We supply equipment to restaurants that want dishes carried from the kitchen to the tables by machine.
We need a waiter robot: a standing figure with a head and two arms that holds out one tray.

1. Volume: 100 a year.
2. It carries 10 kg spread over the tray. The tray's flat floor measures at least 370 × 240 mm, lies 850 to 1,100 mm above the ground and stays within 2° of level under load. The tray comes off for washing without tools.
3. It follows the magnetic strip that our customers lay (30 mm wide, 1 mm thick, curves down to 500 mm radius) and stops at 125 kHz coded floor cards.
4. It travels at 0.8 m/s on straights. An emergency stop halts it within 0.5 m, even if the software has hung.
5. It stops for people ahead of it, and when something touches the front of its base.
6. It works an 8-hour shift on one charge and recharges overnight.
7. Limits: 750 mm wide, 900 mm long, 1,800 mm high, 60 kg without load. It turns round within a circle of 1,200 mm.
8. Floors are hard, level and mopped daily, with edges up to 2 mm. The body reaches to within 30 mm of the floor, so that feet stay out.
9. Parked on a 1:12 service ramp, it stays put. Staff can wheel it away when it is stopped, even with a flat battery.
10. Staff choose the table at the robot. It speaks and shows a lit face. A guest sends it back without touching anything.
11. Batteries and drives can be exchanged in the restaurant without taking the figure apart.

The designer's answer:

## What the load and the floor ask

I size at the limits: 60 kg of robot and 10 kg of food.

- **Driving:** a start at 0.5 m/s² takes 70 × 0.5 = 35 N, and rolling at 2 % takes 14 N. On two 127 mm wheels that is 49 × 0.0635 / 2 = 1.6 N m each.
- **Parking at 1:12:** 70 × 9.81 × 0.083 = 57 N.
- **Tray:** 100 N, centred 325 mm ahead of the robot's axis.

## A tray that hangs ahead of its wheels

| Choice | Taken | Alternative | Why it loses |
|---|---|---|---|
| Axle | Through the middle | 150 mm farther back | The tray's corner swings at 668 mm instead of 527; the circle allows 600 |
| Driven wheels | Sprung, 12 mm each way | Rigid | At the foot of a 1:12 ramp the castors hold the axle 8 mm too high, so wheels and brakes lose the floor |
| Battery | Lead-acid, 11.8 kg | Lithium, about 4 kg | 7.8 kg less behind the axle takes 26 N m from a 38 N m margin against nodding |
| Load path | Mast and steel arm tubes | Load-bearing shells | Bonded 3 mm ABS would carry the tray's moment all day and creep |
| Arms | Fixed | Powered | The tray ties both hands together, and nothing in the brief needs them to move |
| Shells | Vacuum-formed | Injection-moulded | Tools for halves 860 mm tall make no sense for 100 a year |

Six castors stand on a 232 mm radius. One front pair can't do the job: placed 215 mm ahead, it stands only 87 mm out. A second pair stands 197 mm out. Two more stand behind.

The batteries sit 154 mm behind the axle. I estimate the empty robot at 50 kg, with its centre of mass 15 mm behind the axle. About the front castors' contact line, 192 mm ahead, the margin with a loaded tray is 490 × 0.207 − 262 × 0.192 − 98 × 0.133 = 38 N m. The middle term is the lift of the sprung wheels, so stiffer springs would make the body nod sooner.

## Drives that drop out from below

Each 24 V gearmotor gives 2 N m rated, 5 N m peak and 150 rpm, which is 1.0 m/s at the tread. In a 500 mm curve the outer wheel runs 1.42 times as fast as the middle, so the robot slows to 0.7 m/s there.

The wheel runs on its own axle in two 6202 bearings, so the gearhead carries torque only. A lip seal keeps mop water out.

Motor and bearing housing hang on a bent steel bracket that slides on two 12 mm rods. Two springs of 1.5 N/mm, preloaded by 30 mm, give 90 N. With the drive's own weight the wheel presses with about 131 N, and with 106 N at the ramp's foot. Polyurethane buffers end the travel both ways.

The rods stand on a plate held by four M5 screws under the chassis. Pull the motor's plug through the front hatch, take out the screws, and the unit drops from the raised robot.

The spring-applied brakes hold 0.15 × 20 = 3 N m at each wheel, or 94 N together. Brakes of 0.1 N m would hold 63 N, only 6 N more than parking at 1:12 takes.

## From tray to chassis

The tray rests on two aluminium rails screwed to the hands. Two pegs sit in slots of one rail. The other two float in windows of the other, so a small error between the arms can't jam the tray, and it lifts off.

Each arm has a 22.2 × 3 mm steel tube inside. A welded blade slides over dowels on the crossbar and takes three M8 screws through the back opening. The crossbar sits on a 38.1 mm square aluminium mast with 2 mm walls. The mast sees 100 × 0.371 = 37 N m. At the lower crossbar bolt the holes leave a section modulus of about 2,600 mm³, so the stress there is 14 MPa. At the foot it is 12 MPa, where welding leaves 6061-T6 a yield of about 115 MPa. The mast leans 0.4°, the arm tubes add about 0.25°, and crossbar and upper deck give a little more.

The torso stands on the skirt, and the arms hang from the mast 3 mm clear of it.

## Skins and pieces

| Pieces | Material | Process and what it asks |
|---|---|---|
| Skirt, torso, head, arm shells | ABS, 2.5 to 3 mm | Vacuum-formed halves, drafted to their partings, trimmed, painted |
| Hands, seam strips of torso and arms, skirt feet | ABS | Printed |
| Head floor, head lugs | PETG | Printed |
| Hatch and its frame | ABS | Cut flat, bent hot; curved one way only |
| Visor | Acrylic | Vacuum-formed |
| Chassis, decks | Aluminium 6061-T6 | Laser-cut, tapped |
| Small brackets, tray rails | Aluminium 5052-H32 | Laser-cut, bent |
| Motor brackets, drive plates, crossbar, clips | Mild steel | Laser-cut, bent where needed, zinc-plated |
| Skirt ring | Mild steel | Rolled, welded, plated |
| Arm cores | Mild steel | Tube, bent twice |
| Wheel hubs, bearing housings | Aluminium 6061-T6 | Turned |
| Axles | Steel C45 | Turned, keyways cut |
| Tyres | TPU | Moulded onto the hubs |
| Tray | Stainless 304, 0.91 mm | Drawn, rim rolled into a bead |

Bought: gearmotors with brake and encoder, castors, bearings, ball bushes, rods, batteries, sensors, switches, relays, screen and speaker.

## Seeing, touching and stopping

A guide sensor and a card reader look down at the front. A sonar 433 mm up is tipped 8° down, so the lower edge of its 30° cone meets the floor 1.02 m ahead. A normal stop takes 0.64 m and the tray leads the sonar by 0.235 m, so the robot must react at 0.88 m. Two infrared sensors under the tray look ahead.

A ribbon switch lies 3 mm behind the front hem, on a steel ring. Hem switch and stop buttons drop the motor relays without software, and the brakes close. One stop button is on the back, where a guest in front would have to reach round for it, so a second sits on the chest beside the scarf, about 230 mm above the tray's floor. Its seal takes up the 0.5 mm by which the chest curves away. A button on the back releases the brakes from the battery. Latching levers behind the front hatch do it with a flat one.

## Cables

Motor leads hang in a bow that follows the suspension. The harness and three more leads climb the back of the mast to a junction block. The infrared sensors' leads run inside the arm tubes. The base's boards, fuses and relays are reached through the rear cover.

## Assembly and service

1. Fit ring, floor sensors, pillars, decks and mast to the chassis.
2. Screw in the drives from below, then the castors.
3. Lower the skirt over the mast; fit boards and batteries through its rear opening.
4. Fit crossbar, torso, arms, head and back panel.
5. Tighten the rails with the tray lying flat on them.

A battery slides out once it is unplugged and unstrapped and its rear clip is off.

## Check against the brief

What must change below isn't in the model that follows yet; all of it, the service stand included, holds up release.

| Need | Verdict |
|---|---|
| 100 a year | Met: no process needs a larger run |
| 10 kg, tray | Sizes met: floor 414 × 268 mm against 370 × 240, 950 mm up within 850 to 1,100; lifts off. Strength not shown: each printed ABS hand carries 50 N from rail to tube all shift, so its creep and the inserts' hold must be worked out and load-tested |
| Level within 2° | To be tested: 0.65° from mast and arm tubes under load, plus the give of crossbar and deck and the sag of the tray's floor, both still to be worked out, up to 0.7° of screw play and the arms' welding error |
| Strip, curves, cards | To be tested on a laid floor |
| 0.8 m/s | Met: 1.0 m/s available |
| Stop in 0.5 m | To be tested on the wider base: 94 / 70 = 1.34 m/s² gives 0.24 m, which leaves 0.33 s for relays and brakes to close; brakes of 0.1 N m would give 63 / 70 = 0.9 m/s², so 0.36 m and only 0.18 s |
| Stops for people and touch | To be tested in front, where I estimate 40 to 55 N at the hem; touch is missed towards the hem's ends, where the switch needs more force until the skirt feet move back |
| 8 hours | To be tested: at my estimate of 33 W over a shift, 33 × 8 = 264 Wh of 480, and 2 A puts back the 11 Ah overnight; driving without a pause takes 63 W and would fall short |
| Size | Met as modelled: 657 × 778 × 1,600 mm of 750 × 900 × 1,800; turning circle 1,054 mm of 1,200. The wider base and the touch edge must keep within the limits |
| 60 kg | Estimated at 50 kg, which leaves 10 kg for ballast, wider base and touch edge; to be weighed with them |
| 2 mm edges | To be tested: about 108 N from rest, against 149 N of grip |
| Mopped floors | Not shown: that grip takes a friction of 149 / 262 = 0.57, and braking needs 94 / 262 = 0.36, so the tyres must be measured on a wet floor; gearmotors and floor sensors need a stated splash protection |
| Body near the floor | Met: 20 mm of the 30 allowed |
| Ramp, wheeling away | Met: the brakes hold 0.15 × 20 × 2 / 0.0635 = 94 N against 57 N, and gear drag adds to it; button and levers release them, if the buyer accepts a screwdriver for the levers' hatch |
| Table choice, voice, face, return | Table choice, voice and face met: touch screen, speaker, LED face. Return open: its optical sensor serves only from behind |
| Exchange on site | Batteries met. Drives missed so far: the robot must be lifted by about 250 mm, so that the unit passes under the hem. A service stand must do that and clamp the chassis so that it can't topple, though the hem leaves only 20 mm to reach under |

Trade-offs, and what must change:

- The brakes' moment is 94 × 0.495 = 47 N m. Gear drag can raise it to about 55 N m, against the margin of 38 N m, so with a loaded tray the rear castors lift in an emergency stop, and farther with all 10 kg at the tray's front edge. Castors and hem must move out, and ballast go in low at the rear, until they stay down even then. That costs weight, and wheel travel at the ramp's foot.
- A sideways push of about 34 N at the shoulder starts to lift castors on the empty robot. The wider base has to be worked out for people leaning on it, too, and a push test at the shoulder must show that it's wide enough.
- The tray leads the hem by 202 mm, so a standing person meets the tray before the touch switch. After a touch at full speed the robot still rolls about 0.3 m. A padded touch edge on the rails must reach out ahead of the tray and drop the relays too, without blocking the infrared sensors or the tray's way off to the front; impact tests must set its padding and the speed near people.
- The hem switch needs more force towards its ends, so the skirt feet there must move back. The drive plates are in their way now; the wider base must make room outside them.
- Sills above 3 mm need a ramp.
- The return sensor is on the back, so a guest in front must reach round; another must be added on the chest.
- The brake levers lie behind the hatch and its six screws, so with a flat battery staff need a screwdriver. The buyer must say whether that will do; if not, the hatch needs catches. The levers latch, and staff must set them back before use. With the brakes latched open the robot would roll on after a stop, so a switch under each lever's yoke keeps the relays open until then.

design.py (build123d, millimetres) builds the pieces and their assembly, and ends with product, the parts list, where each made piece names the folder of its shop programs. Its other words: bodies: what moves as one, the first standing still; joins: how the copies of a body hold; joints: a tree, each at 0 in the pose drawn; holds_by: the pair that keeps a setting, or hand, or load; stops: copies that meet at the end of a range; rolls: how it runs on the floor; springs: their two ends; cables: drawn only; order: each copy with the way it comes from, and how far; show: about six seconds of the product at work; along: threaded on before the wire is fixed; in_place: wound, tied or threaded where it sits; carries: the load of its use; yearly: how many are made in a year; spec: the ratings, loads, sizes and flows of such a product; drives: what moves each axis; tools: tool points with their payload. Part 1 of 4:

FILE: design.py
"""Strip-guided waiter robot: a two-wheel base and a mast inside a skirt, torso, head and two fixed arms that hold a tray. The front is -y."""

import functools
import math

from build123d import *


def sin(degrees):
    return math.sin(math.radians(degrees))


def cos(degrees):
    return math.cos(math.radians(degrees))


def tan(degrees):
    return math.tan(math.radians(degrees))


def corners(x, y):
    return [(-x, -y), (x, -y), (x, y), (-x, y)]


def circle_of(diameter, count, first=0):
    return [(diameter / 2 * cos(first + 360 * k / count), diameter / 2 * sin(first + 360 * k / count)) for k in range(count)]


def bearings(radius, turns):
    return [(radius * cos(turn), radius * sin(turn)) for turn in turns]


# A course is (start, heading, moves); a move is a straight length, or (radius, degrees) for an arc, positive to the left.
CLEARANCE = {2.9: 3.2, 3: 3.4, 4: 4.5, 4.2: 4.5, 5: 5.5, 6: 6.6, 8: 9}  # holes for screws
PITCH = {3: 0.5, 4: 0.7, 5: 0.8, 6: 1, 8: 1.25}
PILOT = {2.9: 2.3, 4.2: 3.3}  # holes for tapping screws
MEDIUM, THICK, HEAVY = 3.04, 4.76, 6.35  # stock sheet and plate
EDGE_BREAK = 0.4  # on the cut edges of chassis and skirt ring, which a hand meets under the hem
THICK_WASHER = (15, 5.3, 2)  # DIN 7349 M5

WALL, THIN_WALL = 3, 2.5  # skirt and torso; head and arms
DRAFT = 3
PLINTH, OVERRUN = 8, 30  # how far a forming tool runs past the parting and past an open end
GLUE, SEAM_GAP = 0.12, 0.19  # bond lines on a face and at a trimmed edge

HEM_Z, HEM_R, WAIST_Z, WAIST_R = 20, 288, 878, 146
SKIRT_ARCS = [(8000, 0.7), (1700, 8.5), (4400, 4), (900, 10)]
SEAM_W, SEAM_T, SEAM_SET = 24, 2, 0.5  # strip inside each side seam
STRIP_T, STRIP_CHAMFER = 5, 0.8  # printed strips of that width back the seams of torso and arms; so thick, they match the wall's strength across their layers
HATCH = dict(turn=-90, z=198, width=356, height=108, corner=46, sink=1.8, screws=[(-82, 47), (82, 47), (-54, -47), (54, -47), (-171, 0), (171, 0)])
DOOR_W, DOOR_LOW, DOOR_HIGH, DOOR_CORNER = 300, 73, 590, 25  # rear cover, over batteries, fuses and boards
DOOR_LEDGE, DOOR_SCREW_X, DOOR_SCREW_Z = 22, 140, (110, 330, 550)
COVER_GAP, FRAME_T, FRAME_LAP, FRAME_LEDGE = 1, 6, 14, 17
SONAR_Z, SONAR_D, SONAR_THREAD = 433, 20, 16
SONAR_DIP, SONAR_OUT, SONAR_HOLE, SONAR_SEAT_W, SONAR_SEAT_T = 8, 2, 22.5, 36, 14  # a seat aims it down, so that its 30 degree cone meets the floor 1 m ahead
CHARGE_TURN, CHARGE_Z, CHARGE_THREAD = 135, 150, 16  # GX16 socket
SKIRT_FOOT_TURNS, SKIRT_FOOT_R, SKIRT_FOOT_W, SKIRT_FOOT_H, SKIRT_FOOT_T = (36, 144, 203, 337), 250, 40, 45, 12  # bonded feet that stand on the chassis and leave the front hem free to give
SKIRT_KEY_R, SKIRT_KEY_W, SKIRT_KEY_H, SKIRT_KEY_TAPER = 269, 14, 6, 4  # a wedge under each foot finds a notch in the chassis
SKIRT_SCREW_R, SKIRT_FLOAT = 257, 1.5  # screwed from below, through holes that let each foot stand so far off its place
COLLAR_Z, COLLAR_H, COLLAR_T, WAIST_PLATE_T = 858, 42, 10, 5
COLLAR_R = WAIST_R - WALL - GLUE
COLLAR_LOBES, LOBE_R, LOBE_BLEND, LOBE_LEAD = (270, 342, 54, 126, 198), 60, 8, 30  # the torso finds five lobes by their lead-in; a tight one flattens between them
LOBE_PLAY, COLLAR_PLAY, LOBE_H = 0.5, 3, 23  # to the torso's bore, at the lobes and between them
WAIST_SCREW_Z, WAIST_SCREW_TURNS, WAIST_HOLE = 889, COLLAR_LOBES[1:], 5.5  # two in each half of the torso, in holes that take up its scatter

# Torso rows: height, half width, depth in front, depth behind, fullness in front and behind, lean at the parting
TORSO_ROWS = [
    (840, WAIST_R, WAIST_R, WAIST_R, 2, 2, 0),
    (865, WAIST_R, WAIST_R, WAIST_R, 2, 2, 0),
    (890, WAIST_R, WAIST_R, WAIST_R, 2, 2, 0),
    (915, WAIST_R, WAIST_R, WAIST_R, 2, 2, 0),
    (950, 162, 149, 152, 2, 3, 0.02),
    (992, 179, 155, 155, 2.1, 4, 0.04),
    (1040, 186, 163, 151, 2.2, 4, 0.05),
    (1078, 191, 169, 148, 2.3, 4, 0.05),
    (1100, 193, 171, 146, 2.3, 4, 0.05),
    (1135, 196, 156, 144, 2.4, 4, 0.05),
    (1185, 199, 133, 141, 2.5, 4, 0.05),
    (1228, 202, 111, 141, 2.6, 4, 0.05),
    (1256, 200, 96, 131, 2.6, 3.6, 0.07),
    (1274, 179, 82, 108, 2.6, 3, 0.15),
    (1282, 150, 70, 84, 2.5, 2.6, 0.3),
    (1284, 105, 60, 67, 2.2, 2.2, 0.3),
    (1285, 66, 52, 54, 2, 2, 0.1),
    (1287, 45, 45, 45, 2, 2, 0),
    (1304, 45, 45, 45, 2, 2, 0),
    (1330, 45, 45, 45, 2, 2, 0),
    (1360, 45, 45, 45, 2, 2, 0),
]
NECK_R, NECK_Z = TORSO_ROWS[-1][1], 1330
SHOULDER_Z, BOSS_R = 1199, 47
SIDE_SEAM, TOP_SEAM = (2.8, 9.1), (12, 15.9)  # the rows between which strips back the seam, below and above each boss
BACK = Plane((0, 135, 1105), (-1, 0, 0), (0, cos(3.5), sin(3.5)))  # the flat of the back

# Back panel and what it carries
PANEL_W, PANEL_H, PANEL_T = 240, 250, 3
OPENING_W, OPENING_H, OPENING_R = 204, 222, 8
PANEL_SCREW_X, PANEL_SCREW_Y, NUT_STRIP_W = 111, 108, 14
SCREEN_Y, SCREEN_CUT, SCREEN_DEEP = 30, (192, 138), 30  # cut-out of a 7 inch panel
SCREEN_SCREWS = corners(80, 74.5)
CONTROLS_Y, SPEAKER_X, RETURN_X, STOP_X = -80, -68, 24, 74
POWER_AT, RELEASE_AT = (-16, -64), (-16, -96)
SPEAKER_SCREWS, SPEAKER_DEEP = corners(21, 21), 32
BUTTON_THREAD, BUTTON_DEEP, BUTTON_TRAVEL = 22, 37, 3
RETURN_THREAD, RETURN_DEEP = 18, 40
STOP_DEEP, STOP_TRAVEL, STOP_PITCH = 47, 5, 10
CHEST_STOP, CHEST_SAG = (10, 63), 0.55  # row and angle of the second stop button, beside the scarf; its ring stands so far off the curved wall

# Head: a ball that runs out to a chin
HEIGHT, HEAD_R = 1600, 136
HEAD_Z = HEIGHT - HEAD_R
CHEEK_TURN, CHIN_R, CHIN_TURN = 25, 220, 34
VISOR_W, VISOR_UP, VISOR_DOWN = 242, 90, 114
VISOR_T, VISOR_BACK, VISOR_FOOT = 2, -44, 11  # it laps inside the window
EAR_D, EAR_X, EAR_DOME, EAR_EDGE = 70, 148, 110, 5
EAR_SEAT = math.sqrt(HEAD_R**2 - (EAR_D / 2) ** 2)  # the rear half ends here, and slides out from under the ears
EAR_NOTCH = 58  # takes the feather edge off the rear half, under each ear
HEAD_LUG_TURNS, HEAD_LUG_W, HEAD_LUG_T, HEAD_LUG_SPAN, HEAD_LUG_SCREW = (-108, -36, 36, 108), 20, 8, (-10, 16), 12  # degrees from the crown and from the seam
HEAD_FLOOR_R, HEAD_FLOOR_T, NECK_PLATE_T, NECK_PILOT, NECK_PILOT_H, NECK_BORE = 77, 18, 16, 40, 6, 24
NECK_FLANGE_T, NECK_PIN_D, NECK_PIN_L, NECK_PIN_DOWN = 3, 4, 10, 9.5  # the plate rests on the neck's edge, and a pin keys it to the chest
NECK_PIN_SEAT, NECK_PIN_DRILL, NECK_PIN_DEEP = 3.98, 3.8, 13
NAPE_TURNS, NAPE_UP = (50, 130), 6  # two screws hold the rear half to the floor
HEAD_SCREWS = [(-30, 12), (30, 12), (0, 32)]  # they fit one way only, and are driven from above while the rear half is off
FACE_Y, FACE_Z, FACE_SIZE = -50, 1455, (150, 100)  # LED board behind the visor
FACE_HOLES, FACE_SOCKET = corners(60, 44), (0, -8)
FACE_FOOT, FACE_FOOT_W, FACE_FOOT_HOLES = 27, 96, [(-36, 18), (36, 18)]

SCARF_Z, SCARF_H, SCARF_T = 1293, 35, 4
KNOT_R, KNOT_L, KNOT_X, KNOT_Z = 22, 28, 6, 1306
TAIL_T, TAIL_SLOPE = 1, 26
TAIL_OUTLINE = [(-19, 12), (19, 12), (19, -18), (42, -60), (56, -130), (61, -178), (33, -222), (-14, -186), (-14, -140), (-20, -140), (-20, -158), (-31, -189), (-96, -230), (-94, -200), (-82, -144), (-64, -94), (-47, -57), (-19, -18)]
PLEAT_R, PLEAT_TURN, PLEAT_FLAT, PLEATS = 20, 18, 6, 5

# Arms: each in an inner and an outer half, parted in the plane of shoulder, elbow and wrist
ARM_X, ARM_SPREAD = 266, 4.5
ARM_INNER, ARM_OUTER, ARM_INNER_R, ARM_OUTER_R = 32, 41, 12, 37  # depth of each half, and its edge radius
SHOULDER_R, ELBOW_R, CROOK_R = 53, 45, 20
ELBOW_AHEAD, ELBOW_DOWN, WRIST_AHEAD = 70, 268, 270
UPPER_ARM = math.hypot(ELBOW_AHEAD, ELBOW_DOWN)
UPPER_ARM_RISE = math.degrees(math.atan2(ELBOW_DOWN, ELBOW_AHEAD))
UPPER_ARM_TAPER = math.degrees(math.asin((SHOULDER_R - ELBOW_R) / UPPER_ARM))
BOSS_GAP = 3  # the arms hang on the mast and the torso stands on the skirt, so they never touch
BOSS_X = ARM_X - ARM_INNER / cos(ARM_SPREAD) - BOSS_GAP
CORE_D, CORE_WALL, CORE_BEND, CORE_X, CORE_IN_HAND = 22.225, 3, 44.45, 100, 55
FORMER_DOWN, FORMER_T = 110, 5
ARM_INSET = THIN_WALL + GLUE
ARM_STRIPS = {"crook": (1, 110), "shoulder": (3, 103), "elbow": (5, 150)}  # the bend of the seam that each strip backs, and the length of its legs
# Hand rows: ahead of the wrist, inner side, outer side, bottom, top, inner and outer edge radius
HAND_ROWS = [(3, -32, 41, -45, 45, 12, 37), (24, -44, 39, -47, 48, 12, 35), (66, -43, 26, -49, 42, 11, 24), (106, -44, 8, -48, 32, 10, 15), (130, -43, -3, -46, 25, 9, 11), (134, -37, -9, -38, 17, 8, 9)]
PALM, SPIGOT_L = 40, 15
CHANNEL_D = 12  # the sensor's lead passes hand and core with its 3-way JST PH plugs on, 8 x 4.5
THUMB_ROOT, THUMB_TIP, THUMB_R = (16, 22, -13), (92, 43, -28), (15, 11)  # ahead, up, out

# Tray: drawn stainless with a rolled rim; it plugs into a rail on each hand and lifts off for washing
TRAY_Y, TRAY_Z, TRAY_T = -325, 949, 0.91
TRAY_CORNERS = (185, 112)  # centres of its corners
TRAY_PAN, BEAD_R, BEAD_TURN = [22, (13, 78), 27, (4, -78), 4.5], 3, 305  # the bead tucks the cut edge under the rim
TRAY_COURSE = ((0, 0), 0, [*TRAY_PAN, (BEAD_R, -BEAD_TURN)])
RAIL_X, RAIL_W, RAIL_L, RAIL_WING = 167, 40, 270, 64
RAIL_SLOPE, RAIL_SLANT, RAIL_TAB, RAIL_SCREW_Y, RAIL_SCREW_DOWN = 40, 29, 33, 20, 26  # two screws in round holes carry each rail and keep it from tilting
RAIL_MID = RAIL_X + RAIL_W / 2
PEG_D, PEG_L, PEG_FLANGE = 6, 16, (7.5, 0.8)  # ISO 13918 UT weld pins
PEG_SLOT, PEG_SLOT_Y, PEG_WINDOW, PEG_WINDOW_Y = (12, 9), 65, (24, 20), 95  # two pegs locate the tray in one rail's slots; the other two float in the other rail's windows
TRAY_PEGS = [(side * RAIL_MID, end * y) for side, y in ((-1, PEG_SLOT_Y), (1, PEG_WINDOW_Y)) for end in (-1, 1)]
RANGER_SIZE, RANGER_Y, RANGER_SCREW_X, RANGER_SEAT = (33, 20, 16), -124, 11, 12  # infrared sensors under the tray

# Base
CASTOR_H, CASTOR_D, CASTOR_TRAIL = 70, 50, 23  # 50 mm castors with a 60 x 60 plate
CASTOR_R, CASTOR_TURNS = 232, (50, 130, 212, 248, 292, 328)  # as far out as they can swivel inside the hem; four stand ahead, under the tray's load
CASTOR_AT, CASTOR_HOLES = bearings(CASTOR_R, CASTOR_TURNS), corners(24, 24)
CHASSIS_R, CHASSIS_Z = 276, CASTOR_H
CHASSIS_TOP = CHASSIS_Z + HEAVY
DRIVE_WELL = [(11, 38), (105, 38), (105, 48), (149, 48), (149, 84), (201, 84), (201, 68), (232, 68), (232, 19), (249, 19)]  # a whole drive drops out through it
RING_GAP, RING_H = 7, 25  # the ring stands clear inside the hem and backs it against kicks
RING_R = HEM_R - WALL - RING_GAP
BUMPER_L, BUMPER_H, BUMPER_T, BUMPER_Z = 640, 16, 4, 55  # ribbon switch on the ring's front: the hem gives 3 and closes it at 40 to 55 N
LUG_W, LUG_HOLE_R, LUG_TURNS = 30, 256, (27, 65, 115, 153, 224, 270, 316)
PILLAR_D, LOWER_PILLAR_L, UPPER_PILLAR_L, PILLAR_STUD, PILLAR_TAP, TOMMY_D = 15.875, 190, 80, 18, 18, 5
PILLAR_AT = corners(135, 128)
DECK_R = 210
DRIVER_DECK_Z = CHASSIS_TOP + LOWER_PILLAR_L
DRIVER_DECK_TOP = DRIVER_DECK_Z + THICK
CONTROL_DECK_Z = DRIVER_DECK_TOP + UPPER_PILLAR_L
CONTROL_DECK_TOP = CONTROL_DECK_Z + THICK
BATTERY_SIZE, BATTERY_POST = (181, 77, 167), (78, 25)  # 12 V 20 Ah case with M5 posts
BATTERY_X, BATTERY_Y = BATTERY_SIZE[1] / 2, 154  # side by side behind the axle, against the weight on the tray; unplugged and unstrapped, each slides out once its rear clip is off
CLIP_W, CLIP_FOOT, CLIP_H, CLIP_HOLES, CLIP_GAP = 30, 24, 26, [(-7.5, 16), (7.5, 16)], 0.5
STRAP_W, STRAP_T, STRAP_Y = 25, 1.5, (BATTERY_Y - 36, BATTERY_Y + 36)
BOOT_D, BOOT_WALL, BOOT_SKIRT = 16, 1.5, 4
BATTERY_FUSE_SIZE = (20, 40, 12)
PLUG_AT, PLUG_SIZE, PLUG_OUT, PLUG_NOSE, PLUG_POLE, PLUG_HOLES = (20, 198), (36, 48, 16), 33, (30, 15, 10), 8, [(-9.5, -28), (9.5, -28)]  # 50 A battery connectors, by their mouths
HANGER_W, HANGER_FOOT, HANGER_DROP = 100, 26, 46
HANGER_Y, HANGER_HOLES, HANGER_SLOT_X, HANGER_SLOT_Z = (-106, -168), [(-25, -18), (25, -18)], 35, -33  # card reader, guide sensor
GUIDE_SIZE, READER_SIZE = (120, 28, 22), (96, 56, 22)
GROUND_AT = (175, 115)  # the frame is tied to minus here
CHASSIS_GROMMETS, SMALL_GROMMET = [(0, -154), (0, -78)], (16, 12)

# Wheel drive, measured from the gearhead's face along the axle
WHEEL_D, WHEEL_W, TRACK, RIM_D, RIM_BORE = 127, 36, 420, 112, 100
RIM_GROOVE_AT, RIM_GROOVE_W, RIM_KEY_DEEP, RIM_HOLE_D, RIM_HOLES = 10, 5, 2, 6, 12  # the tyre flows into two grooves and a row of blind holes, which lock it to the rim
GEARHEAD_X, GEARHEAD_W, GEARHEAD_L, GEARHEAD_UP = 152, 80, 43, 15  # 80 mm square gearhead, shaft 15 off its middle
GEARHEAD_HOLES = [(x, y + GEARHEAD_UP) for x, y in circle_of(94, 4, 45)]
MOTOR_D, MOTOR_L, BRAKE_D, BRAKE_L, ENCODER_D, ENCODER_L = 68, 62, 56, 25, 44, 8
MOTOR_SOCKET, MOTOR_SOCKET_AT = (22, 14, 12), -85  # one keyed socket for motor, brake, encoder and lever switch, reached through the front hatch
YOKE_R, YOKE_W, YOKE_T, YOKE_PIN, LEVER_L = 30, 8, 3, 5, 85  # the brake's latching hand release, reached the same way
LEVER_SWITCH, LEVER_SWITCH_DOWN = (13, 6, 8), 6.5  # under one end of the yoke, which opens it while the release is latched
PILOT_D, PILOT_L, MOTOR_SHAFT_D, MOTOR_SHAFT_L = 30, 8, 10, 30
MOTOR_KEY, MOTOR_KEY_AT, MOTOR_KEYWAY = (3, 16), 20, 1.8  # DIN 6885 A 3 x 3 x 16
WHEEL_KEY, WHEEL_KEYWAY = (5, 12), 3  # DIN 6885 A 5 x 5 x 12
BEARING_BORE, BEARING_D, BEARING_W, BEARING_AT = 15, 35, 11, 35  # 6202
CIRCLIP_AT, CIRCLIP_GROOVE = BEARING_AT + 2 * BEARING_W, (37, 1.6)  # DIN 472 35 x 1.5
SEAL_BORE, SEAL_W = 20, 7
HOUSING_D, HOUSING_END, HOUSING_FLANGE_D, HOUSING_FLANGE_T = 44, 68, 65, 6
HOUSING_HOLES = circle_of(54, 4, 45)
COUPLING_D, COUPLING_AT, COUPLING_DEEP = 21, 10, 23
RELIEF_D, RELIEF_AT, RELIEF_W = 13.4, 29, 3  # the keyway's tool runs out into this undercut
HUB_AT, HUB_END, HUB_D = 70, 86, 30
AXLE_END, AXLE_TAP = HUB_END - 0.5, 14
WHEEL_AT = TRACK / 2 - GEARHEAD_X
WHEEL_KEY_AT = (HUB_AT + HUB_END) / 2
BRACKET_TOP, BRACKET_BOTTOM, BRACKET_OUT = 86.5, -30, 46
BRACKET_OUTLINE = [(44, BRACKET_BOTTOM), (44, 25), (80, 58), (80, BRACKET_TOP)]
ROD_D, ROD_L, ROD_Y, ROD_OUT, ROD_TAP = 12, 175, 60, 27, 18
ROD_X, ROD_TOP = GEARHEAD_X + ROD_OUT, CHASSIS_Z + ROD_L
ROD_AT = corners(ROD_X, ROD_Y)
DRIVE_PLATE = [(249, 19), (231, 19), (231, 67), (189, 67), (189, 47), (120, 47), (120, 89), (250, 89), (264, 60)]  # the rods stand on it, and four screws hold it under the chassis
DRIVE_PLATE_HOLES, BRIDGE_W = [(132, -75), (132, 75), (243, -60), (243, 60)], 30
BUSH_D, BUSH_L, BUSH_FLANGE_T, BUSH_HOLES = 21, 57, 6, circle_of(32, 4, 45)  # long flanged ball bush for a 12 shaft
BUSH_HOLE, BUSH_TOP = BUSH_D + 0.5, WHEEL_D / 2 + BRACKET_TOP + BUSH_FLANGE_T
SPRING_TRAVEL, SPRING_D, SPRING_WIRE, SPRING_COILS, SPRING_PRELOAD = 12, 24, 2, 10, 30  # 1.5 N/mm and 46 N each: 131 N on a wheel with the drive's own weight, 94 N at full droop
SPRING_L = ROD_TOP - BUSH_TOP
BUFFER_D, BUFFER_WALL = 17.6, 3  # hard polyurethane hose that grips the rod
BUFFER_L = BUSH_TOP - BUSH_L - SPRING_TRAVEL - CHASSIS_Z
STOP_TUBE_D, STOP_TUBE_WALL, STOP_TUBE_L = 15.875, 1.6, SPRING_L - SPRING_TRAVEL - BUFFER_L

# Mast and shoulders
MAST_W, TUBE_WALL, TUBE_CORNER = 38.1, 2, 3
ARM_FLANGE_X, ARM_FLANGE_H, ARM_FLANGE_T, ARM_FLANGE_Z, ARM_FLANGE_LEAD = (16, 170), 40, 9.53, SHOULDER_Z - 6, 4  # a blade along the back of each core, which laps onto the crossbar
BAR_Y = CORE_D / 2 + ARM_FLANGE_T
MAST_Y = BAR_Y + HEAVY + MAST_W / 2
MAST_BACK = MAST_Y + MAST_W / 2
MAST_Z, MAST_TOP = CONTROL_DECK_TOP + HEAVY, 1242
FOOT_W, FOOT_HOLES = 104, corners(40, 40)
BAR_SIZE, BAR_DOWN, SADDLE_PITCH = (200, 72), 4, 52
SLEEVE_D, SLEEVE_WALL, SLEEVE_L = 9.525, 1.5, MAST_W - TUBE_WALL  # keeps the crossbar's bolts from crushing the mast
SHOULDER_SCREW_X = (42, 63, 84)  # all in line with the opening in the back
DOWEL_D, DOWEL_L, DOWEL_SEAT, DOWEL_PLAY = 6, 14, 5.98, 0.2
DOWEL_AT = [(26, 0), (90, -(ARM_FLANGE_H + DOWEL_D + DOWEL_PLAY) / 2)]  # the blade slides in over the outer dowel until its fork stops on the inner
JUNCTION_Z, JUNCTION_SIZE, JUNCTION_HOLES = 940, (36, 50, 20), [(0, -12), (0, 12)]
TIE_Z, HARNESS_ROOM = (690, 800), 10

# Electrics; boards, converter and fuses face the rear cover, and places on the plate and the boards are as seen from there
BOARD_T, STANDOFF_H, TAB_T, TAB_OUT = 1.6, 10, 3, 6
MOUNT_Z, MOUNT_SIZE, MOUNT_HOLES = 510, (250, 140), corners(9, 62)  # mounting plate on the mast's back
MAIN_AT, MAIN_SIZE, MAIN_HOLES = (42, 0), (150, 90), corners(70, 40)
MAIN_SOCKETS = {
    "right driver": (-52, -37), "right encoder": (-30, -37), "bumper": (-13, -37), "reader": (2, -37), "guide": (17, -37), "sonar": (32, -37), "left driver": (52, -37),
    "relay": (-68, -18), "voice": (-68, 4), "supply": (-68, 25), "left encoder": (68, -20), "radio": (68, 0), "charger": (68, 20), "harness": (-30, 37),
}
DRIVER_AT, DRIVER_UP, DRIVER_SIZE, DRIVER_HOLES = (82, 150), 40, (80, 60), corners(35, 25)  # upright, on brackets at the deck's rear edge
DRIVER_FOOT, DRIVER_FOOT_HOLES = 24, [(-25, 16), (25, 16)]
DRIVER_SOCKETS = {"supply": (-32, 2), "motor": (0, 5), "control": (33, 0)}
CONVERTER_AT, CONVERTER_SIZE = (-85, 16), (74, 74, 32)
RESISTOR_AT, RESISTOR_SIZE, RESISTOR_TAG, RESISTOR_HOLES = (-85, -53), (27, 14, 14), 11, [(-9.15, -9.9), (9.15, 9.9)]  # 25 W aluminium-clad case
RADIO_AT, RADIO_SIZE, VOICE_AT, VOICE_SIZE = (-162, 25), (40, 60, 16), (162, 25), (44, 64, 20)
GROMMET = (40, 32)  # hole, bore
DRIVER_DECK_GROMMETS = [(-45, 0), (45, 0), (0, -172)]
CONTROL_DECK_GROMMETS = [(-110, -30), (110, -30), (0, -172), (-105, 82), (105, 82)]
DIN_Y, DIN_L, DIN_SCREW_X, DIN_W, DIN_H, DEVICE_L = 148, 254, 108, 35, 7.5, 80  # EN 60715 top-hat rail
DIODE_X, FUSE_X, BREAKER_X, LOGIC_FUSE_X, PRECHARGE_X, RELAY_X = -116, -95, -74, -53, 69, 107
MAIN_POLE, FUSED_POLE, MINUS_POLE, SWITCHED_POLE, BRAKE_POLE = -32, -14, 4, 22, 40  # of the terminal block
DEVICE_H, DEVICE_STEP, DEVICE_PITCH = 62, 44, 18

SIDES = (-1, 1)
LOW = (Align.CENTER, Align.CENTER, Align.MIN)
HIGH = (Align.CENTER, Align.CENTER, Align.MAX)
OVER = Rot(180, 0, 0)
HANGING = Plane((0, 0, 0), (0, -1, 0), (-1, 0, 0))  # section planes of angle brackets
STANDING = Plane((0, 0, 0), (0, 1, 0), (-1, 0, 0))


def stations(start, heading, moves, shift=0):
    """Point and heading at the start of a course and after each move, shifted to its left."""
    x, y = start
    out = [(x, y, heading)]
    for move in moves:
        if isinstance(move, tuple):
            radius, turn = math.copysign(move[0], move[1]), move[1]
            x, y, heading = x + radius * (sin(heading + turn) - sin(heading)), y - radius * (cos(heading + turn) - cos(heading)), heading + turn
        else:
            x, y = x + move * cos(heading), y + move * sin(heading)
        out.append((x, y, heading))
    return [(Vector(x - shift * sin(h), y + shift * cos(h)), h) for x, y, h in out]


def course_edges(course, shift=0):
    marks = stations(*course, shift)
    return [
        Edge.make_tangent_arc(a, (cos(heading), sin(heading)), b) if isinstance(move, tuple) else Edge.make_line(a, b)
        for move, (a, heading), (b, _) in zip(course[2], marks, marks[1:])
    ]


def band(course, thickness, shift=0):
    """The section of a sheet that follows a course, with its thickness to the left."""
    under, over = course_edges(course, shift), course_edges(course, shift + thickness)
    a, b = stations(*course, shift), stations(*course, shift + thickness)
    return Face(Wire([*under, Edge.make_line(a[-1][0], b[-1][0]), *over[::-1], Edge.make_line(b[0][0], a[0][0])]))


def closed(course, shift=0, *points):
    """The face inside a course that is shut by straight lines through these points."""
    marks = stations(*course, shift)
    ends = [marks[-1][0], *map(Vector, points), marks[0][0]]
    return Face(Wire([*course_edges(course, shift), *(Edge.make_line(a, b) for a, b in zip(ends, ends[1:]))]))


def hoop(radius, turn=-90, gap=0.4):
    """The course of a strip rolled shut to this outer radius, with its seam at that angle."""
    return ((radius * cos(turn), radius * sin(turn)), turn + 90, [(radius, 360 - math.degrees(gap / radius))])


def angle(foot, leg, thickness, corner=(0, 0)):
    """The course of a right-angled bracket over its outside, bent at a radius of one thickness."""
    return ((corner[0] + foot, corner[1]), 180, [foot - 2 * thickness, (2 * thickness, 90), leg - 2 * thickness])


def holes(points, diameter, plane=Plane.XY, depth=None):
    """Holes in the part being built: right through, or so deep under the plane."""
    for x, y in points:
        add(plane * Pos(x, y, 0) * (Solid.make_cylinder(diameter / 2, depth, Plane.XY.offset(-depth)) if depth else Solid.make_cylinder(diameter / 2, 200, Plane.XY.offset(-100))), mode=Mode.SUBTRACT)


def drilled(d, depth):
    """What a drill takes out whose point goes so far under z = 0."""
    return turned([(0, -depth), (d, 0.3 * d - depth), (d, 1), (0, 1)])


def core_hole(d):
    return round(d - PITCH[d] + 0.01, 1)


def blind_thread(d, depth, plane):
    """A tapped hole, drilled three pitches deeper than its thread."""
    holes([(0, 0)], d, plane, depth)
    holes([(0, 0)], core_hole(d), plane, depth + 3 * PITCH[d])


# ---------------------------------------------------------------- Skirt


def skirt_course():
    lean = sum(turn for _, turn in SKIRT_ARCS)
    hip = stations((HEM_R, HEM_Z), 90, SKIRT_ARCS)[-1][0]
    waist = (hip.X - WAIST_R) / (1 - cos(lean))
    return (HEM_R, HEM_Z), 90, [*SKIRT_ARCS, (waist, -lean), WAIST_Z - hip.Y - waist * sin(lean)]


def parting(way):
    """Where a half that lies this way from its seam is trimmed."""
    return Plane(Vector(way) * SEAM_GAP / 2, z_dir=way)


def radial(turn, radius, z, lean=0):
    """The plane that faces away from the robot's axis at this bearing."""
    return Plane((radius * cos(turn), radius * sin(turn), z), (-sin(turn), cos(turn), 0), (cos(lean) * cos(turn), cos(lean) * sin(turn), sin(lean)))


def on_skirt(turn, z):
    """The plane that touches the skirt at this bearing and height."""
    marks = stations(*skirt_course())
    (start, heading), (radius, _) = next((mark, arc) for mark, arc, end in zip(marks, SKIRT_ARCS, marks[1:]) if end[0].Y >= z)
    lean = math.degrees(math.asin(sin(heading - 90) + (z - start.Y) / radius))
    return radial(turn, start.X + radius * (cos(lean) - cos(heading - 90)), z, lean)


def hatch_axis():
    """The frame about whose y the hatch is rolled, and its outer radius."""
    plane = on_skirt(HATCH["turn"], HATCH["z"])
    radius = abs(plane.origin.Y / plane.z_dir.Y)
    return plane.offset(-radius), radius - HATCH["sink"]


def hatch_outline(grow=0):
    with BuildSketch() as outline:
        RectangleRounded(HATCH["width"] + 2 * grow, HATCH["height"] + 2 * grow, max(HATCH["corner"] + grow, 3))
    return outline.wire()


def mapped(outline, where):
    """An outline with each of its points moved by a function."""
    return Wire([Edge.make_spline([where(p) for p in edge.positions([k / 8 for k in range(9)])], parameters=list(range(9))) for edge in outline.edges()])


def hatch_wedge(grow):
    """All that lies square over and under the hatch's outline once it is rolled."""
    radius = hatch_axis()[1]
    rims = [mapped(hatch_outline(grow), lambda p: (z * math.tan(p.X / radius), p.Y, z)) for z in (0.6 * radius, radius + 5)]
    return Solid.make_loft(rims, ruled=True)


def hatch_opening():
    """The outline of the hatch's hole in the skirt, on the plane of the parting."""
    frame, radius = hatch_axis()

    def flattened(p):
        q = frame.from_local_coords((radius * math.sin(p.X / radius), p.Y, radius * math.cos(p.X / radius)))
        return q.X, 0, q.Z

    return mapped(hatch_outline(COVER_GAP), flattened)


def hatch_screws():
    radius = hatch_axis()[1]
    return [Plane(Rot(0, math.degrees(x / radius), 0) * Pos(0, y, radius)) for x, y in HATCH["screws"]]


def hatch_course(depth):
    radius = hatch_axis()[1] - depth
    return (radius * sin(60), radius * cos(60)), 120, [(radius, 120)]


def make_hatch():
    with BuildPart() as plate:
        extrude(Plane.XZ * band(hatch_course(0), WALL), HATCH["height"], both=True)
        add(hatch_wedge(0), mode=Mode.INTERSECT)
        for seat in hatch_screws():
            holes([(0, 0)], CLEARANCE[2.9], seat)
    return plate.part


def make_hatch_frame():
    with BuildPart() as frame:
        extrude(Plane.XZ * band(hatch_course(WALL), FRAME_T), HATCH["height"], both=True)
        add(hatch_wedge(FRAME_LAP), mode=Mode.INTERSECT)
        add(hatch_wedge(-FRAME_LEDGE), mode=Mode.SUBTRACT)
        for seat in hatch_screws():
            holes([(0, 0)], PILOT[2.9], seat)
    return frame.part


def door_outline(grow=0):
    with BuildSketch(Plane.XZ) as outline, Locations((0, (DOOR_LOW + DOOR_HIGH) / 2)):
        RectangleRounded(DOOR_W + 2 * grow, DOOR_HIGH - DOOR_LOW + 2 * grow, DOOR_CORNER + grow)
    return outline.sketch.face()


def door_screws(sides=SIDES):
    return [on_skirt(math.degrees(math.acos(side * DOOR_SCREW_X / on_skirt(0, z).origin.X)), z) for z in DOOR_SCREW_Z for side in sides]


def make_rear_cover():
    with BuildPart() as cover:
        revolve(Plane.XZ * band(skirt_course(), WALL), Axis.Z, 180)
        extrude(door_outline(), 2 * HEM_R, dir=(0, 1, 0), mode=Mode.INTERSECT)
        for seat in door_screws():
            holes([(0, 0)], CLEARANCE[2.9], seat)
    return cover.part


def make_door_ledge(side):
    with BuildPart() as ledge:
        revolve(Plane.XZ * band(skirt_course(), FRAME_T, WALL + GLUE), Axis.Z, 180)
        with Locations((side * (DOOR_W + FRAME_LAP - DOOR_LEDGE) / 2, 0, DOOR_LOW)):
            Box(DOOR_LEDGE + FRAME_LAP, 4 * HEM_R, DOOR_HIGH - DOOR_LOW, align=LOW, mode=Mode.INTERSECT)
        for seat in door_screws([side]):
            holes([(0, 0)], PILOT[2.9], seat)
    return ledge.part


def skirt_opening(side):
    return Face(hatch_opening()) if side < 0 else door_outline(COVER_GAP)


def skirt_holes(side):
    if side < 0:
        return [(on_skirt(-90, SONAR_Z), SONAR_HOLE)]
    return [(on_skirt(CHARGE_TURN, CHARGE_Z), CHARGE_THREAD + 0.5)]


def make_skirt(side):
    """The front (-1) or the rear (1) half."""
    with BuildPart() as half:
        revolve(Plane.XZ * band(skirt_course(), WALL), Axis((0, 0, 0), (0, 0, side)), 180)
        split(bisect_by=parting((0, side, 0)))
        extrude(skirt_opening(side), 2 * HEM_R, dir=(0, side, 0), mode=Mode.SUBTRACT)
        for seat, diameter in skirt_holes(side):
            holes([(0, 0)], diameter, seat)
    return half.part


def seam_course():
    start, heading = stations(*skirt_course(), WALL + SEAM_SET)[1]
    return (start.X, start.Y), heading, [(radius - WALL - SEAM_SET, turn) for radius, turn in SKIRT_ARCS[1:]]


def make_seam_strip():
    with BuildPart() as strip:
        extrude(Plane.XZ * band(seam_course(), SEAM_T), SEAM_W / 2, both=True)
    return strip.part


def skirt_sector(turn):
    """The room inside the skirt about this bearing, less a bond line."""
    return revolve(Rot(0, 0, turn - 15) * (Plane.XZ * closed(skirt_course(), WALL + GLUE, (0, WAIST_Z), (0, HEM_Z))), Axis.Z, 30, mode=Mode.PRIVATE)


SONAR = Plane(on_skirt(-90, SONAR_Z).offset(-WALL / 2).origin, (1, 0, 0), (0, -cos(SONAR_DIP), -sin(SONAR_DIP))).offset(SONAR_OUT)


def make_sonar_seat():
    """Bonded inside the skirt; its nose passes the hole and carries the sonar's bezel."""
    with BuildPart() as seat:
        with BuildSketch():
            RectangleRounded(SONAR_SEAT_W, SONAR_SEAT_W, 6)
        extrude(amount=SONAR_SEAT_T, both=True)
        add(SONAR.to_local_coords(skirt_sector(-90)), mode=Mode.INTERSECT)
        Cylinder(SONAR_D / 2, SONAR_SEAT_T, align=HIGH)
        holes([(0, 0)], SONAR_THREAD + 0.4)
    return seat.part


def make_skirt_foot():
    """Bonded inside the skirt in a jig; it carries the skirt on the chassis and sets its height."""
    with BuildPart() as foot:
        with BuildSketch(Plane.XZ), Locations((0, CHASSIS_TOP)):
            Polygon((SKIRT_FOOT_R, 0), (HEM_R, 0), (HEM_R, SKIRT_FOOT_H), (CHASSIS_R + 3, SKIRT_FOOT_H), (SKIRT_FOOT_R, SKIRT_FOOT_T), align=None)
        extrude(amount=SKIRT_FOOT_W / 2, both=True)
        add(skirt_sector(0), mode=Mode.INTERSECT)
        with BuildSketch(Plane.YZ.offset(SKIRT_KEY_R + SKIRT_FLOAT)), Locations((0, CHASSIS_TOP)):
            root, tip = SKIRT_KEY_W / 2, SKIRT_KEY_W / 2 - SKIRT_KEY_TAPER
            Polygon((-root, 0), (-tip, -SKIRT_KEY_H), (tip, -SKIRT_KEY_H), (root, 0), align=None)
        extrude(amount=RING_R - SKIRT_KEY_R - SKIRT_FLOAT)
        holes([(SKIRT_SCREW_R, 0)], 6, Plane.XY.offset(CHASSIS_TOP + 11), 11)  # for an M5 heat-set insert
    return foot.part


LOBE_TIP, LOBE_ROOT = WAIST_R - WALL - LOBE_PLAY, WAIST_R - WALL - COLLAR_PLAY


def lobed_outline():
    with BuildSketch() as outline:
        Circle(LOBE_ROOT)
        with Locations(*bearings(LOBE_TIP - LOBE_R, COLLAR_LOBES)):
            Circle(LOBE_R)
        fillet([v for edge in outline.edges().filter_by(lambda e: e.radius < LOBE_R + 1) for v in edge.vertices() if Vector(v).length < LOBE_ROOT + 0.01], LOBE_BLEND)
    return outline.face()


def collar_blank():
    with BuildPart() as blank:
        extrude(band(hoop(COLLAR_R), COLLAR_T), COLLAR_H, dir=(0, 0, 1))
    return blank.part


def make_collar():
    """Its lower band is bonded into the skirt; the torso slips dry over the lobes above."""
    with BuildPart() as collar:
        extrude(Pos(0, 0, COLLAR_H) * lobed_outline(), LOBE_H, dir=(0, 0, -1))
        Cone(LOBE_ROOT + COLLAR_H * tan(LOBE_LEAD), LOBE_ROOT, COLLAR_H, align=LOW, mode=Mode.INTERSECT)
        Cylinder(WAIST_R, COLLAR_H - LOBE_H, align=LOW)
        add(collar_blank(), mode=Mode.INTERSECT)
        for turn in WAIST_SCREW_TURNS:
            holes([(0, 0)], PILOT[4.2], radial(turn, LOBE_TIP, WAIST_SCREW_Z - COLLAR_Z))
    return collar.part


def make_waist_plate():
    """Steadies the top of the skirt on the mast."""
    with BuildPart() as plate:
        with BuildSketch() as outline:
            Circle(COLLAR_R - COLLAR_T - 0.15)
            with Locations((0, MAST_Y)):
                RectangleRounded(MAST_W + 1.4, MAST_W + 1.4, 2, mode=Mode.SUBTRACT)
            with Locations((0, MAST_BACK)):
                RectangleRounded(MAST_W - 6, 2 * HARNESS_ROOM + 8, 5, mode=Mode.SUBTRACT)
            with PolarLocations(0.65 * COLLAR_R, 4, 45):
                Circle(25, mode=Mode.SUBTRACT)  # air for the electrics
        extrude(amount=WAIST_PLATE_T)
    return plate.part


# ---------------------------------------------------------------- Torso


def blend(rows, t):
    """The row at t on a cubic B-spline that has the given rows as its control points."""
    rows = [[2 * a - b for a, b in zip(rows[0], rows[1])], *rows, [2 * a - b for a, b in zip(rows[-1], rows[-2])]]
    k = min(max(int(t), 0), len(rows) - 4)
    f = t - k
    weights = ((1 - f) ** 3, 3 * f**3 - 6 * f**2 + 4, -3 * f**3 + 3 * f**2 + 3 * f + 1, f**3)
    return [sum(w * v for w, v in zip(weights, column)) / 6 for column in zip(*rows[k : k + 4])]


def torso_point(t, turn, side):
    z, wide, front, back, full_front, full_back, lean = blend(TORSO_ROWS, t)
    deep, full = (front, full_front) if side < 0 else (back, full_back)
    if sin(turn) < 0:  # past the parting it runs on with draft
        return Vector(math.copysign(wide - (lean + tan(DRAFT)) * deep * sin(turn), cos(turn)), side * deep * sin(turn), z)
    reach = (abs(cos(turn)) ** full + sin(turn) ** full) ** (-1 / full)
    return Vector(reach * cos(turn) * (wide - lean * deep * reach * sin(turn)), side * deep * reach * sin(turn), z)


@functools.cache
def torso_body(side, wall=0):
    """Half of the torso as a solid that runs a little past the parting; with a wall, the room inside it."""
    sections, turns = [], range(-9, 190, 9)
    for k in range(3 * len(TORSO_ROWS) - 2):
        t, points = k / 3, []
        for turn in turns:
            up = torso_point(t + 0.01, turn, side) - torso_point(t - 0.01, turn, side)
            across = torso_point(t, turn + 0.1, side) - torso_point(t, turn - 0.1, side)
            points.append(torso_point(t, turn, side) - across.cross(up).normalized() * side * wall)
        sections.append(Wire([Edge.make_spline(points, parameters=list(turns)), Edge.make_line(points[-1], points[0])]))
    with BuildPart() as body:
        add(Solid.make_loft(sections))
        with BuildSketch(Plane.YZ.shift_origin((0, 0, SHOULDER_Z))):
            with BuildLine():
                radius = BOSS_R - wall
                foot = radius + PLINTH * tan(DRAFT + 1)
                ThreePointArc((0, radius), (side * radius, 0), (0, -radius))
                Polyline((0, -radius), (-side * PLINTH, -foot), (-side * PLINTH, foot), (0, radius))
            make_face()
        extrude(amount=BOSS_X + OVERRUN + wall, both=True)
        if side > 0:
            split(bisect_by=BACK.offset(-wall), keep=Keep.BOTTOM)
    return body.part


def torso_outline():
    """Where the torso is trimmed, seen from the front: at the waist, the neck and the ends of the bosses, which lean with the arms."""
    bottom, top = WAIST_Z + SEAM_GAP, NECK_Z - NECK_FLANGE_T - SEAM_GAP / 2
    low, high = (BOSS_X + (SHOULDER_Z - z) * tan(ARM_SPREAD) for z in (bottom, top))
    return [(-low, bottom), (low, bottom), (high, top), (-high, top)]


def panel_opening():
    with BuildSketch(Plane.XZ) as opening:
        with Locations((0, BACK.origin.Z)):
            RectangleRounded(OPENING_W, OPENING_H, OPENING_R)
    return opening.sketch.face()


def on_torso(t, turn, side):
    """The plane that touches the torso at this row and angle."""
    up = torso_point(t + 0.01, turn, side) - torso_point(t - 0.01, turn, side)
    across = torso_point(t, turn + 0.1, side) - torso_point(t, turn - 0.1, side)
    return Plane(torso_point(t, turn, side), across * side, across.cross(up) * side)


CHEST = on_torso(*CHEST_STOP, -1)  # the second stop button's seat


def torso_holes(side):
    waist = [(radial(turn, WAIST_R, WAIST_SCREW_Z), WAIST_HOLE) for turn in WAIST_SCREW_TURNS if side * sin(turn) > 0]
    if side < 0:
        return [*waist, (radial(-90, NECK_R, NECK_Z - NECK_PIN_DOWN), NECK_PIN_D + 0.3), (CHEST, BUTTON_THREAD + 0.3)]
    return [*waist, *((Plane(BACK * Pos(x, y)), CLEARANCE[4]) for x, y in corners(PANEL_SCREW_X, PANEL_SCREW_Y))]


def make_torso(side):
    """The front (-1) or the rear (1) half."""
    with BuildPart() as half:
        add(torso_body(side))
        with BuildSketch(Plane.XZ.offset(-side * SEAM_GAP / 2)):
            Polygon(*torso_outline(), align=None)
        extrude(amount=HEM_R, dir=(0, side, 0), mode=Mode.INTERSECT)
        add(torso_body(side, WALL), mode=Mode.SUBTRACT)
        if side > 0:
            extrude(panel_opening(), HEM_R, dir=(0, 1, 0), mode=Mode.SUBTRACT)
        for seat, diameter in torso_holes(side):
            holes([(0, 0)], diameter, seat.offset(5), 15)
    return half.part


def strip_ends(strip, *ends):
    """The edges round the faces at a strip's ends."""
    return [edge for end in ends for edge in strip.faces().filter_by(GeomType.PLANE).sort_by(lambda face: (face.center() - end).length)[0].edges()]


def under_skin(across, y):
    """How far in from the seam the bond line lies, at y in a plane across the seam."""
    inward = Axis(across.from_local_coords((y, 0)), across.y_dir)
    return GLUE + min((point - inward.position).length for point, _ in torso_body(1 if y > 0 else -1, WALL).find_intersection_points(inward))


def make_torso_strip(side, rows):
    """Follows the inside of both halves, lines up their edges and laps the seam."""
    count = round(3 * (rows[1] - rows[0]))
    with BuildPart() as strip:
        for k in range(count + 1):
            t = rows[0] + (rows[1] - rows[0]) * k / count
            across = Plane(torso_point(t, 0, 1), (0, 1, 0), torso_point(t + 0.01, 0, 1) - torso_point(t - 0.01, 0, 1))
            face = [(y, under_skin(across, y)) for y in (-SEAM_W / 2, 0, SEAM_W / 2)]
            with BuildSketch(across):
                Polygon(*face, *[(y, deep + STRIP_T) for y, deep in (face[-1], face[0])], align=None)
        loft()
        chamfer(strip_ends(strip, *[torso_point(t, 0, 1) for t in rows]), STRIP_CHAMFER)
        if side < 0:
            mirror(about=Plane.YZ, mode=Mode.REPLACE)
    return strip.part


def make_nut_strip():
    with BuildPart() as strip:
        with BuildSketch():
            SlotOverall(2 * PANEL_SCREW_Y + NUT_STRIP_W, NUT_STRIP_W, rotation=90)
        extrude(amount=THICK)
        holes([(0, -PANEL_SCREW_Y), (0, PANEL_SCREW_Y)], 4)
    return strip.part


def make_back_panel():
    with BuildPart() as panel:
        with BuildSketch():
            RectangleRounded(PANEL_W, PANEL_H, 16)
            with Locations((0, SCREEN_Y)):
                RectangleRounded(*SCREEN_CUT, 2, mode=Mode.SUBTRACT)
            with Locations((SPEAKER_X, CONTROLS_Y)):
                Circle(2, mode=Mode.SUBTRACT)
                for ring in (1, 2):
                    with PolarLocations(8.5 * ring, 6 * ring):
                        Circle(2, mode=Mode.SUBTRACT)
        extrude(amount=PANEL_T)
        holes(corners(PANEL_SCREW_X, PANEL_SCREW_Y), CLEARANCE[4])
        holes([(x, SCREEN_Y + y) for x, y in SCREEN_SCREWS] + [(SPEAKER_X + x, CONTROLS_Y + y) for x, y in SPEAKER_SCREWS], CLEARANCE[3])
        holes([POWER_AT, RELEASE_AT, (STOP_X, CONTROLS_Y)], BUTTON_THREAD + 0.3)  # IEC 60947-5-1, 22.3
        holes([(RETURN_X, CONTROLS_Y)], RETURN_THREAD + 0.3)
    return panel.part


NECK_PIN_AT = radial(-90, NECK_R - 0.5, -NECK_PIN_DOWN)  # its outer end


def make_neck_plate():
    with BuildPart() as plate:
        Cylinder(NECK_R - WALL - GLUE, NECK_PLATE_T, align=HIGH)
        Cylinder(NECK_R, NECK_FLANGE_T, align=HIGH)
        Cylinder(NECK_PILOT / 2 - 0.2, NECK_PILOT_H, align=LOW)
        holes([(0, 0)], NECK_BORE)
        rims = plate.edges().filter_by(GeomType.CIRCLE).group_by(Axis.Z)
        chamfer(rims[0] + rims[-1], 1)
        holes(HEAD_SCREWS, 5)
        holes([(0, 0)], NECK_PIN_SEAT, NECK_PIN_AT, NECK_PIN_L)
        add(NECK_PIN_AT * drilled(NECK_PIN_DRILL, NECK_PIN_DEEP), mode=Mode.SUBTRACT)
    return plate.part


# ---------------------------------------------------------------- Head and scarf

HEAD = ((0, HEIGHT), 180, [(HEAD_R, 90 + CHEEK_TURN), (CHIN_R, CHIN_TURN)])


def head_body(wall):
    with BuildPart() as body:
        revolve(Plane.XZ * closed(HEAD, wall, (0, stations(*HEAD, wall)[-1][0].Y)), Axis.Z)
    return body.part


def visor_window():
    with BuildSketch(Plane.XZ.shift_origin((0, 0, HEAD_Z))) as window:
        with BuildLine():
            half = VISOR_W / 2
            Bezier((half, 0), (half, 0.55 * VISOR_UP), (0.53 * half, VISOR_UP), (0, VISOR_UP))
            Bezier((half, 0), (half, -0.5 * VISOR_DOWN), (0.5 * half, -VISOR_DOWN), (0, -VISOR_DOWN))
            mirror(about=Plane.YZ)
        make_face()
    return window.sketch.face()


HEAD_LUG_AT = [Pos(0, 0, HEAD_Z) * Rot(0, turn, 0) for turn in HEAD_LUG_TURNS]
HEAD_LUG_SEAT = Rot(-HEAD_LUG_SCREW, 0, 0) * Pos(0, 0, HEAD_R)


def nape_screws():
    cheek, z = stations(*HEAD)[1][0], NECK_Z + NAPE_UP
    lean = math.degrees(math.asin((z - cheek.Y) / CHIN_R - sin(CHEEK_TURN)))
    return [radial(turn, abs(cheek.X) + CHIN_R * (cos(lean) - cos(CHEEK_TURN)), z, lean) for turn in NAPE_TURNS]


def head_screws():
    return [Plane(place * HEAD_LUG_SEAT) for place in HEAD_LUG_AT] + nape_screws()


def make_head_lug():
    """Bonded into the front half, it reaches under the rear half, which is screwed to it."""
    radius, (first, last) = HEAD_R - THIN_WALL - GLUE / 2, HEAD_LUG_SPAN
    with BuildPart() as lug:
        course = ((radius * sin(last), radius * cos(last)), 180 - last, [(radius, last - first)])
        extrude(Plane.YZ * band(course, HEAD_LUG_T, -0.5), HEAD_LUG_W / 2, both=True)
        Sphere(radius, rotation=(0, 90, 0), mode=Mode.INTERSECT)
        holes([(0, 0)], PILOT[2.9], Plane(HEAD_LUG_SEAT))
    return lug.part

def make_head(side):
    """The front (-1) or the rear (1) half."""
    with BuildPart() as half:
        revolve(Plane.XZ * band(HEAD, THIN_WALL), Axis((0, 0, 0), (0, 0, -side)), 180)
        split(bisect_by=parting((0, side, 0)))
        split(bisect_by=Plane.XY.offset(NECK_Z))
        if side < 0:
            extrude(visor_window(), 2 * HEAD_R, dir=(0, -1, 0), mode=Mode.SUBTRACT)
        else:
            Box(2 * EAR_SEAT, 4 * HEAD_R, 2 * HEIGHT, align=LOW, mode=Mode.INTERSECT)
            with Locations((0, 0, HEAD_Z)):
                Cylinder(EAR_NOTCH / 2, 4 * HEAD_R, rotation=(0, 90, 0), mode=Mode.SUBTRACT)
            for seat in head_screws():
                holes([(0, 0)], CLEARANCE[2.9], seat, 10)
    return half.part


def make_visor():
    with BuildPart() as visor:
        revolve(Plane.XZ * band(HEAD, VISOR_T, THIN_WALL + GLUE), Axis.Z, 180)
        split(bisect_by=Plane.XY.offset(NECK_Z + VISOR_FOOT))
        split(bisect_by=Plane.XZ.offset(-VISOR_BACK))
    return visor.part


def make_ear_cap():
    with BuildPart() as cap:
        Cylinder(EAR_D / 2, EAR_X, align=LOW)
        with Locations((0, 0, EAR_X - EAR_DOME)):
            Sphere(EAR_DOME, mode=Mode.INTERSECT)
        fillet(cap.edges().filter_by(GeomType.CIRCLE).filter_by(lambda e: abs(e.radius - EAR_D / 2) < 0.01).sort_by(Axis.Z)[-1], EAR_EDGE)
        Sphere(HEAD_R + SEAM_GAP, mode=Mode.SUBTRACT)
    return cap.part


def make_head_floor():
    with BuildPart() as floor:
        add(head_body(THIN_WALL + GLUE / 2).moved(Pos(0, 0, -NECK_Z)))
        with BuildSketch():
            Circle(HEAD_FLOOR_R)
            split(bisect_by=Plane.XZ.offset(-VISOR_BACK - 1), keep=Keep.BOTTOM)  # room for the visor
            Circle(HEAD_R / 2)
        extrude(amount=HEAD_FLOOR_T, mode=Mode.INTERSECT)
        Cylinder(NECK_PILOT / 2, NECK_PILOT_H + 0.5, align=LOW, mode=Mode.SUBTRACT)
        Cone(NECK_PILOT / 2 + 1, NECK_PILOT / 2, 1, align=LOW, mode=Mode.SUBTRACT)
        holes([(0, 0)], NECK_BORE)
        holes(HEAD_SCREWS, CLEARANCE[5])
        holes([(x, FACE_Y + STANDOFF_H + y) for x, y in FACE_FOOT_HOLES], PILOT[2.9])
        for seat in nape_screws():
            holes([(0, 0)], PILOT[2.9], Plane(Pos(0, 0, -NECK_Z) * seat.location))
    return floor.part


FACE_RISE = FACE_Z - NECK_Z - HEAD_FLOOR_T
FACE_BRACKET = angle(FACE_FOOT, FACE_RISE + FACE_SIZE[1] / 2 + 2, MEDIUM)


def make_face_bracket():
    half, low, top = FACE_HOLES[2][0] + 8, FACE_RISE - FACE_SIZE[1] / 2 - 2, FACE_RISE + FACE_SIZE[1] / 2 + 2
    with BuildPart() as bracket:
        extrude(STANDING * band(FACE_BRACKET, MEDIUM), half, both=True)
        with BuildSketch(Plane.XZ) as outline:
            right = [(FACE_FOOT_W / 2, 0), (FACE_FOOT_W / 2, low / 3), (half, low), (half, top)]
            Polygon(*right, *[(-x, z) for x, z in right[::-1]], align=None)
            fillet(outline.vertices().group_by(Axis.Y)[-1], 5)
            with Locations((0, FACE_RISE)):
                RectangleRounded(0.6 * FACE_SIZE[0], 0.6 * FACE_SIZE[1], 8, mode=Mode.SUBTRACT)
        extrude(amount=2 * FACE_FOOT, both=True, mode=Mode.INTERSECT)
        holes([(x, FACE_RISE + z) for x, z in FACE_HOLES], 3, Plane.XZ)
        holes(FACE_FOOT_HOLES, CLEARANCE[2.9])
    return bracket.part


SCARF_R = NECK_R + SCARF_T + 0.2
KNOT_Y = -SCARF_R - KNOT_R * cos(TAIL_SLOPE) - KNOT_L / 2 * sin(TAIL_SLOPE) + 1.5


def make_scarf_band():
    with BuildPart() as scarf:
        extrude(band(hoop(SCARF_R), SCARF_T), SCARF_H, dir=(0, 0, 1))
    return scarf.part


def make_scarf_knot():
    with BuildPart() as knot:
        extrude(Plane.XZ * band(hoop(KNOT_R), SCARF_T), KNOT_L / 2, both=True)
    return knot.part


def pleat_course():
    """Waves across the tails, with a trough in the middle."""
    waves = [move for k in range(2 * PLEATS + 1) for move in (PLEAT_FLAT, (PLEAT_R, 2 * PLEAT_TURN * (-1) ** (k + PLEATS)))] + [PLEAT_FLAT]
    pitch = PLEAT_FLAT * cos(PLEAT_TURN) + 2 * PLEAT_R * sin(PLEAT_TURN)
    heading = -PLEAT_TURN * (-1) ** PLEATS
    rise = PLEAT_R * (1 - cos(PLEAT_TURN)) + PLEAT_FLAT * sin(PLEAT_TURN) * (heading < 0)
    return (-(PLEATS + 0.5) * pitch - PLEAT_FLAT / 2 * cos(PLEAT_TURN), rise), heading, waves


def make_scarf_tails():
    with BuildPart() as tails:
        with BuildSketch() as outline:
            Polygon(*TAIL_OUTLINE[::-1], align=None)
            fillet(outline.vertices(), 2.5)
        extrude(amount=PLEAT_R, both=True)
        extrude(Plane.XZ * band(pleat_course(), TAIL_T), 300, both=True, mode=Mode.INTERSECT)
    return tails.part


# ---------------------------------------------------------------- Arms, hands and tray
# An arm's x points ahead, its y up and its z across it; side is -1 on the left and 1 on the right.


def arm_plane(side):
    return Plane((side * ARM_X, 0, SHOULDER_Z), (0, -1, 0), (-cos(ARM_SPREAD), 0, -side * sin(ARM_SPREAD)))


def on_arm(side, ahead, up, out=0):
    return arm_plane(side).from_local_coords((ahead, up, -side * out))


def arm_course():
    crook = UPPER_ARM_RISE + UPPER_ARM_TAPER
    cut, flank, forearm = (ELBOW_R + CROOK_R) * tan(crook / 2), UPPER_ARM * cos(UPPER_ARM_TAPER), WRIST_AHEAD + OVERRUN - ELBOW_AHEAD
    moves = [forearm - cut, (CROOK_R, -crook), flank - cut, (SHOULDER_R, 180 + 2 * UPPER_ARM_TAPER), flank, (ELBOW_R, UPPER_ARM_RISE - UPPER_ARM_TAPER), forearm]
    return (WRIST_AHEAD + OVERRUN, ELBOW_R - ELBOW_DOWN), 180, moves


def arm_body(side, outer, wall=0):
    """Half an arm as a solid; with a wall, the room inside it, which runs past the parting."""
    depth, edge = (ARM_OUTER, ARM_OUTER_R) if outer else (ARM_INNER, ARM_INNER_R)
    plinth = PLINTH if wall else 0
    with BuildPart() as body:
        extrude(Pos(0, 0, -plinth) * closed(arm_course(), wall / cos(DRAFT) - plinth * tan(DRAFT)), depth - wall + plinth, dir=(0, 0, 1), taper=DRAFT)
        fillet(body.faces().sort_by(Axis.Z)[-1].edges().sort_by(Axis.X)[:-1], edge - wall)
        if (side > 0) == outer:
            mirror(about=Plane.XY, mode=Mode.REPLACE)
    return body.part


ARM_HOLE_UP, ARM_HOLE_D = ARM_INNER * tan(ARM_SPREAD), 76


def make_arm_shell(side, outer):
    with BuildPart() as shell:
        add(arm_body(side, outer))
        add(arm_body(side, outer, THIN_WALL), mode=Mode.SUBTRACT)
        split(bisect_by=parting((0, 0, -1 if (side > 0) == outer else 1)))
        split(bisect_by=Plane.YZ.offset(WRIST_AHEAD), keep=Keep.BOTTOM)
        if not outer:
            holes([(0, ARM_HOLE_UP)], ARM_HOLE_D)  # the core's flange passes here
    return shell.part


def arm_section(half, inset):
    """The section of an arm of this half width, so far under its skin; y is outward."""
    half, inner, outer = half - inset / cos(DRAFT), ARM_INNER - inset, ARM_OUTER - inset
    with BuildSketch() as section:
        right = [(half - inner * tan(DRAFT), -inner), (half, 0), (half - outer * tan(DRAFT), outer)]
        Polygon(*right, *[(-x, y) for x, y in right[::-1]], align=None)
        fillet(section.vertices().group_by(Axis.Y)[0], ARM_INNER_R - inset)
        fillet(section.vertices().group_by(Axis.Y)[-1], ARM_OUTER_R - inset)
    return section.face()
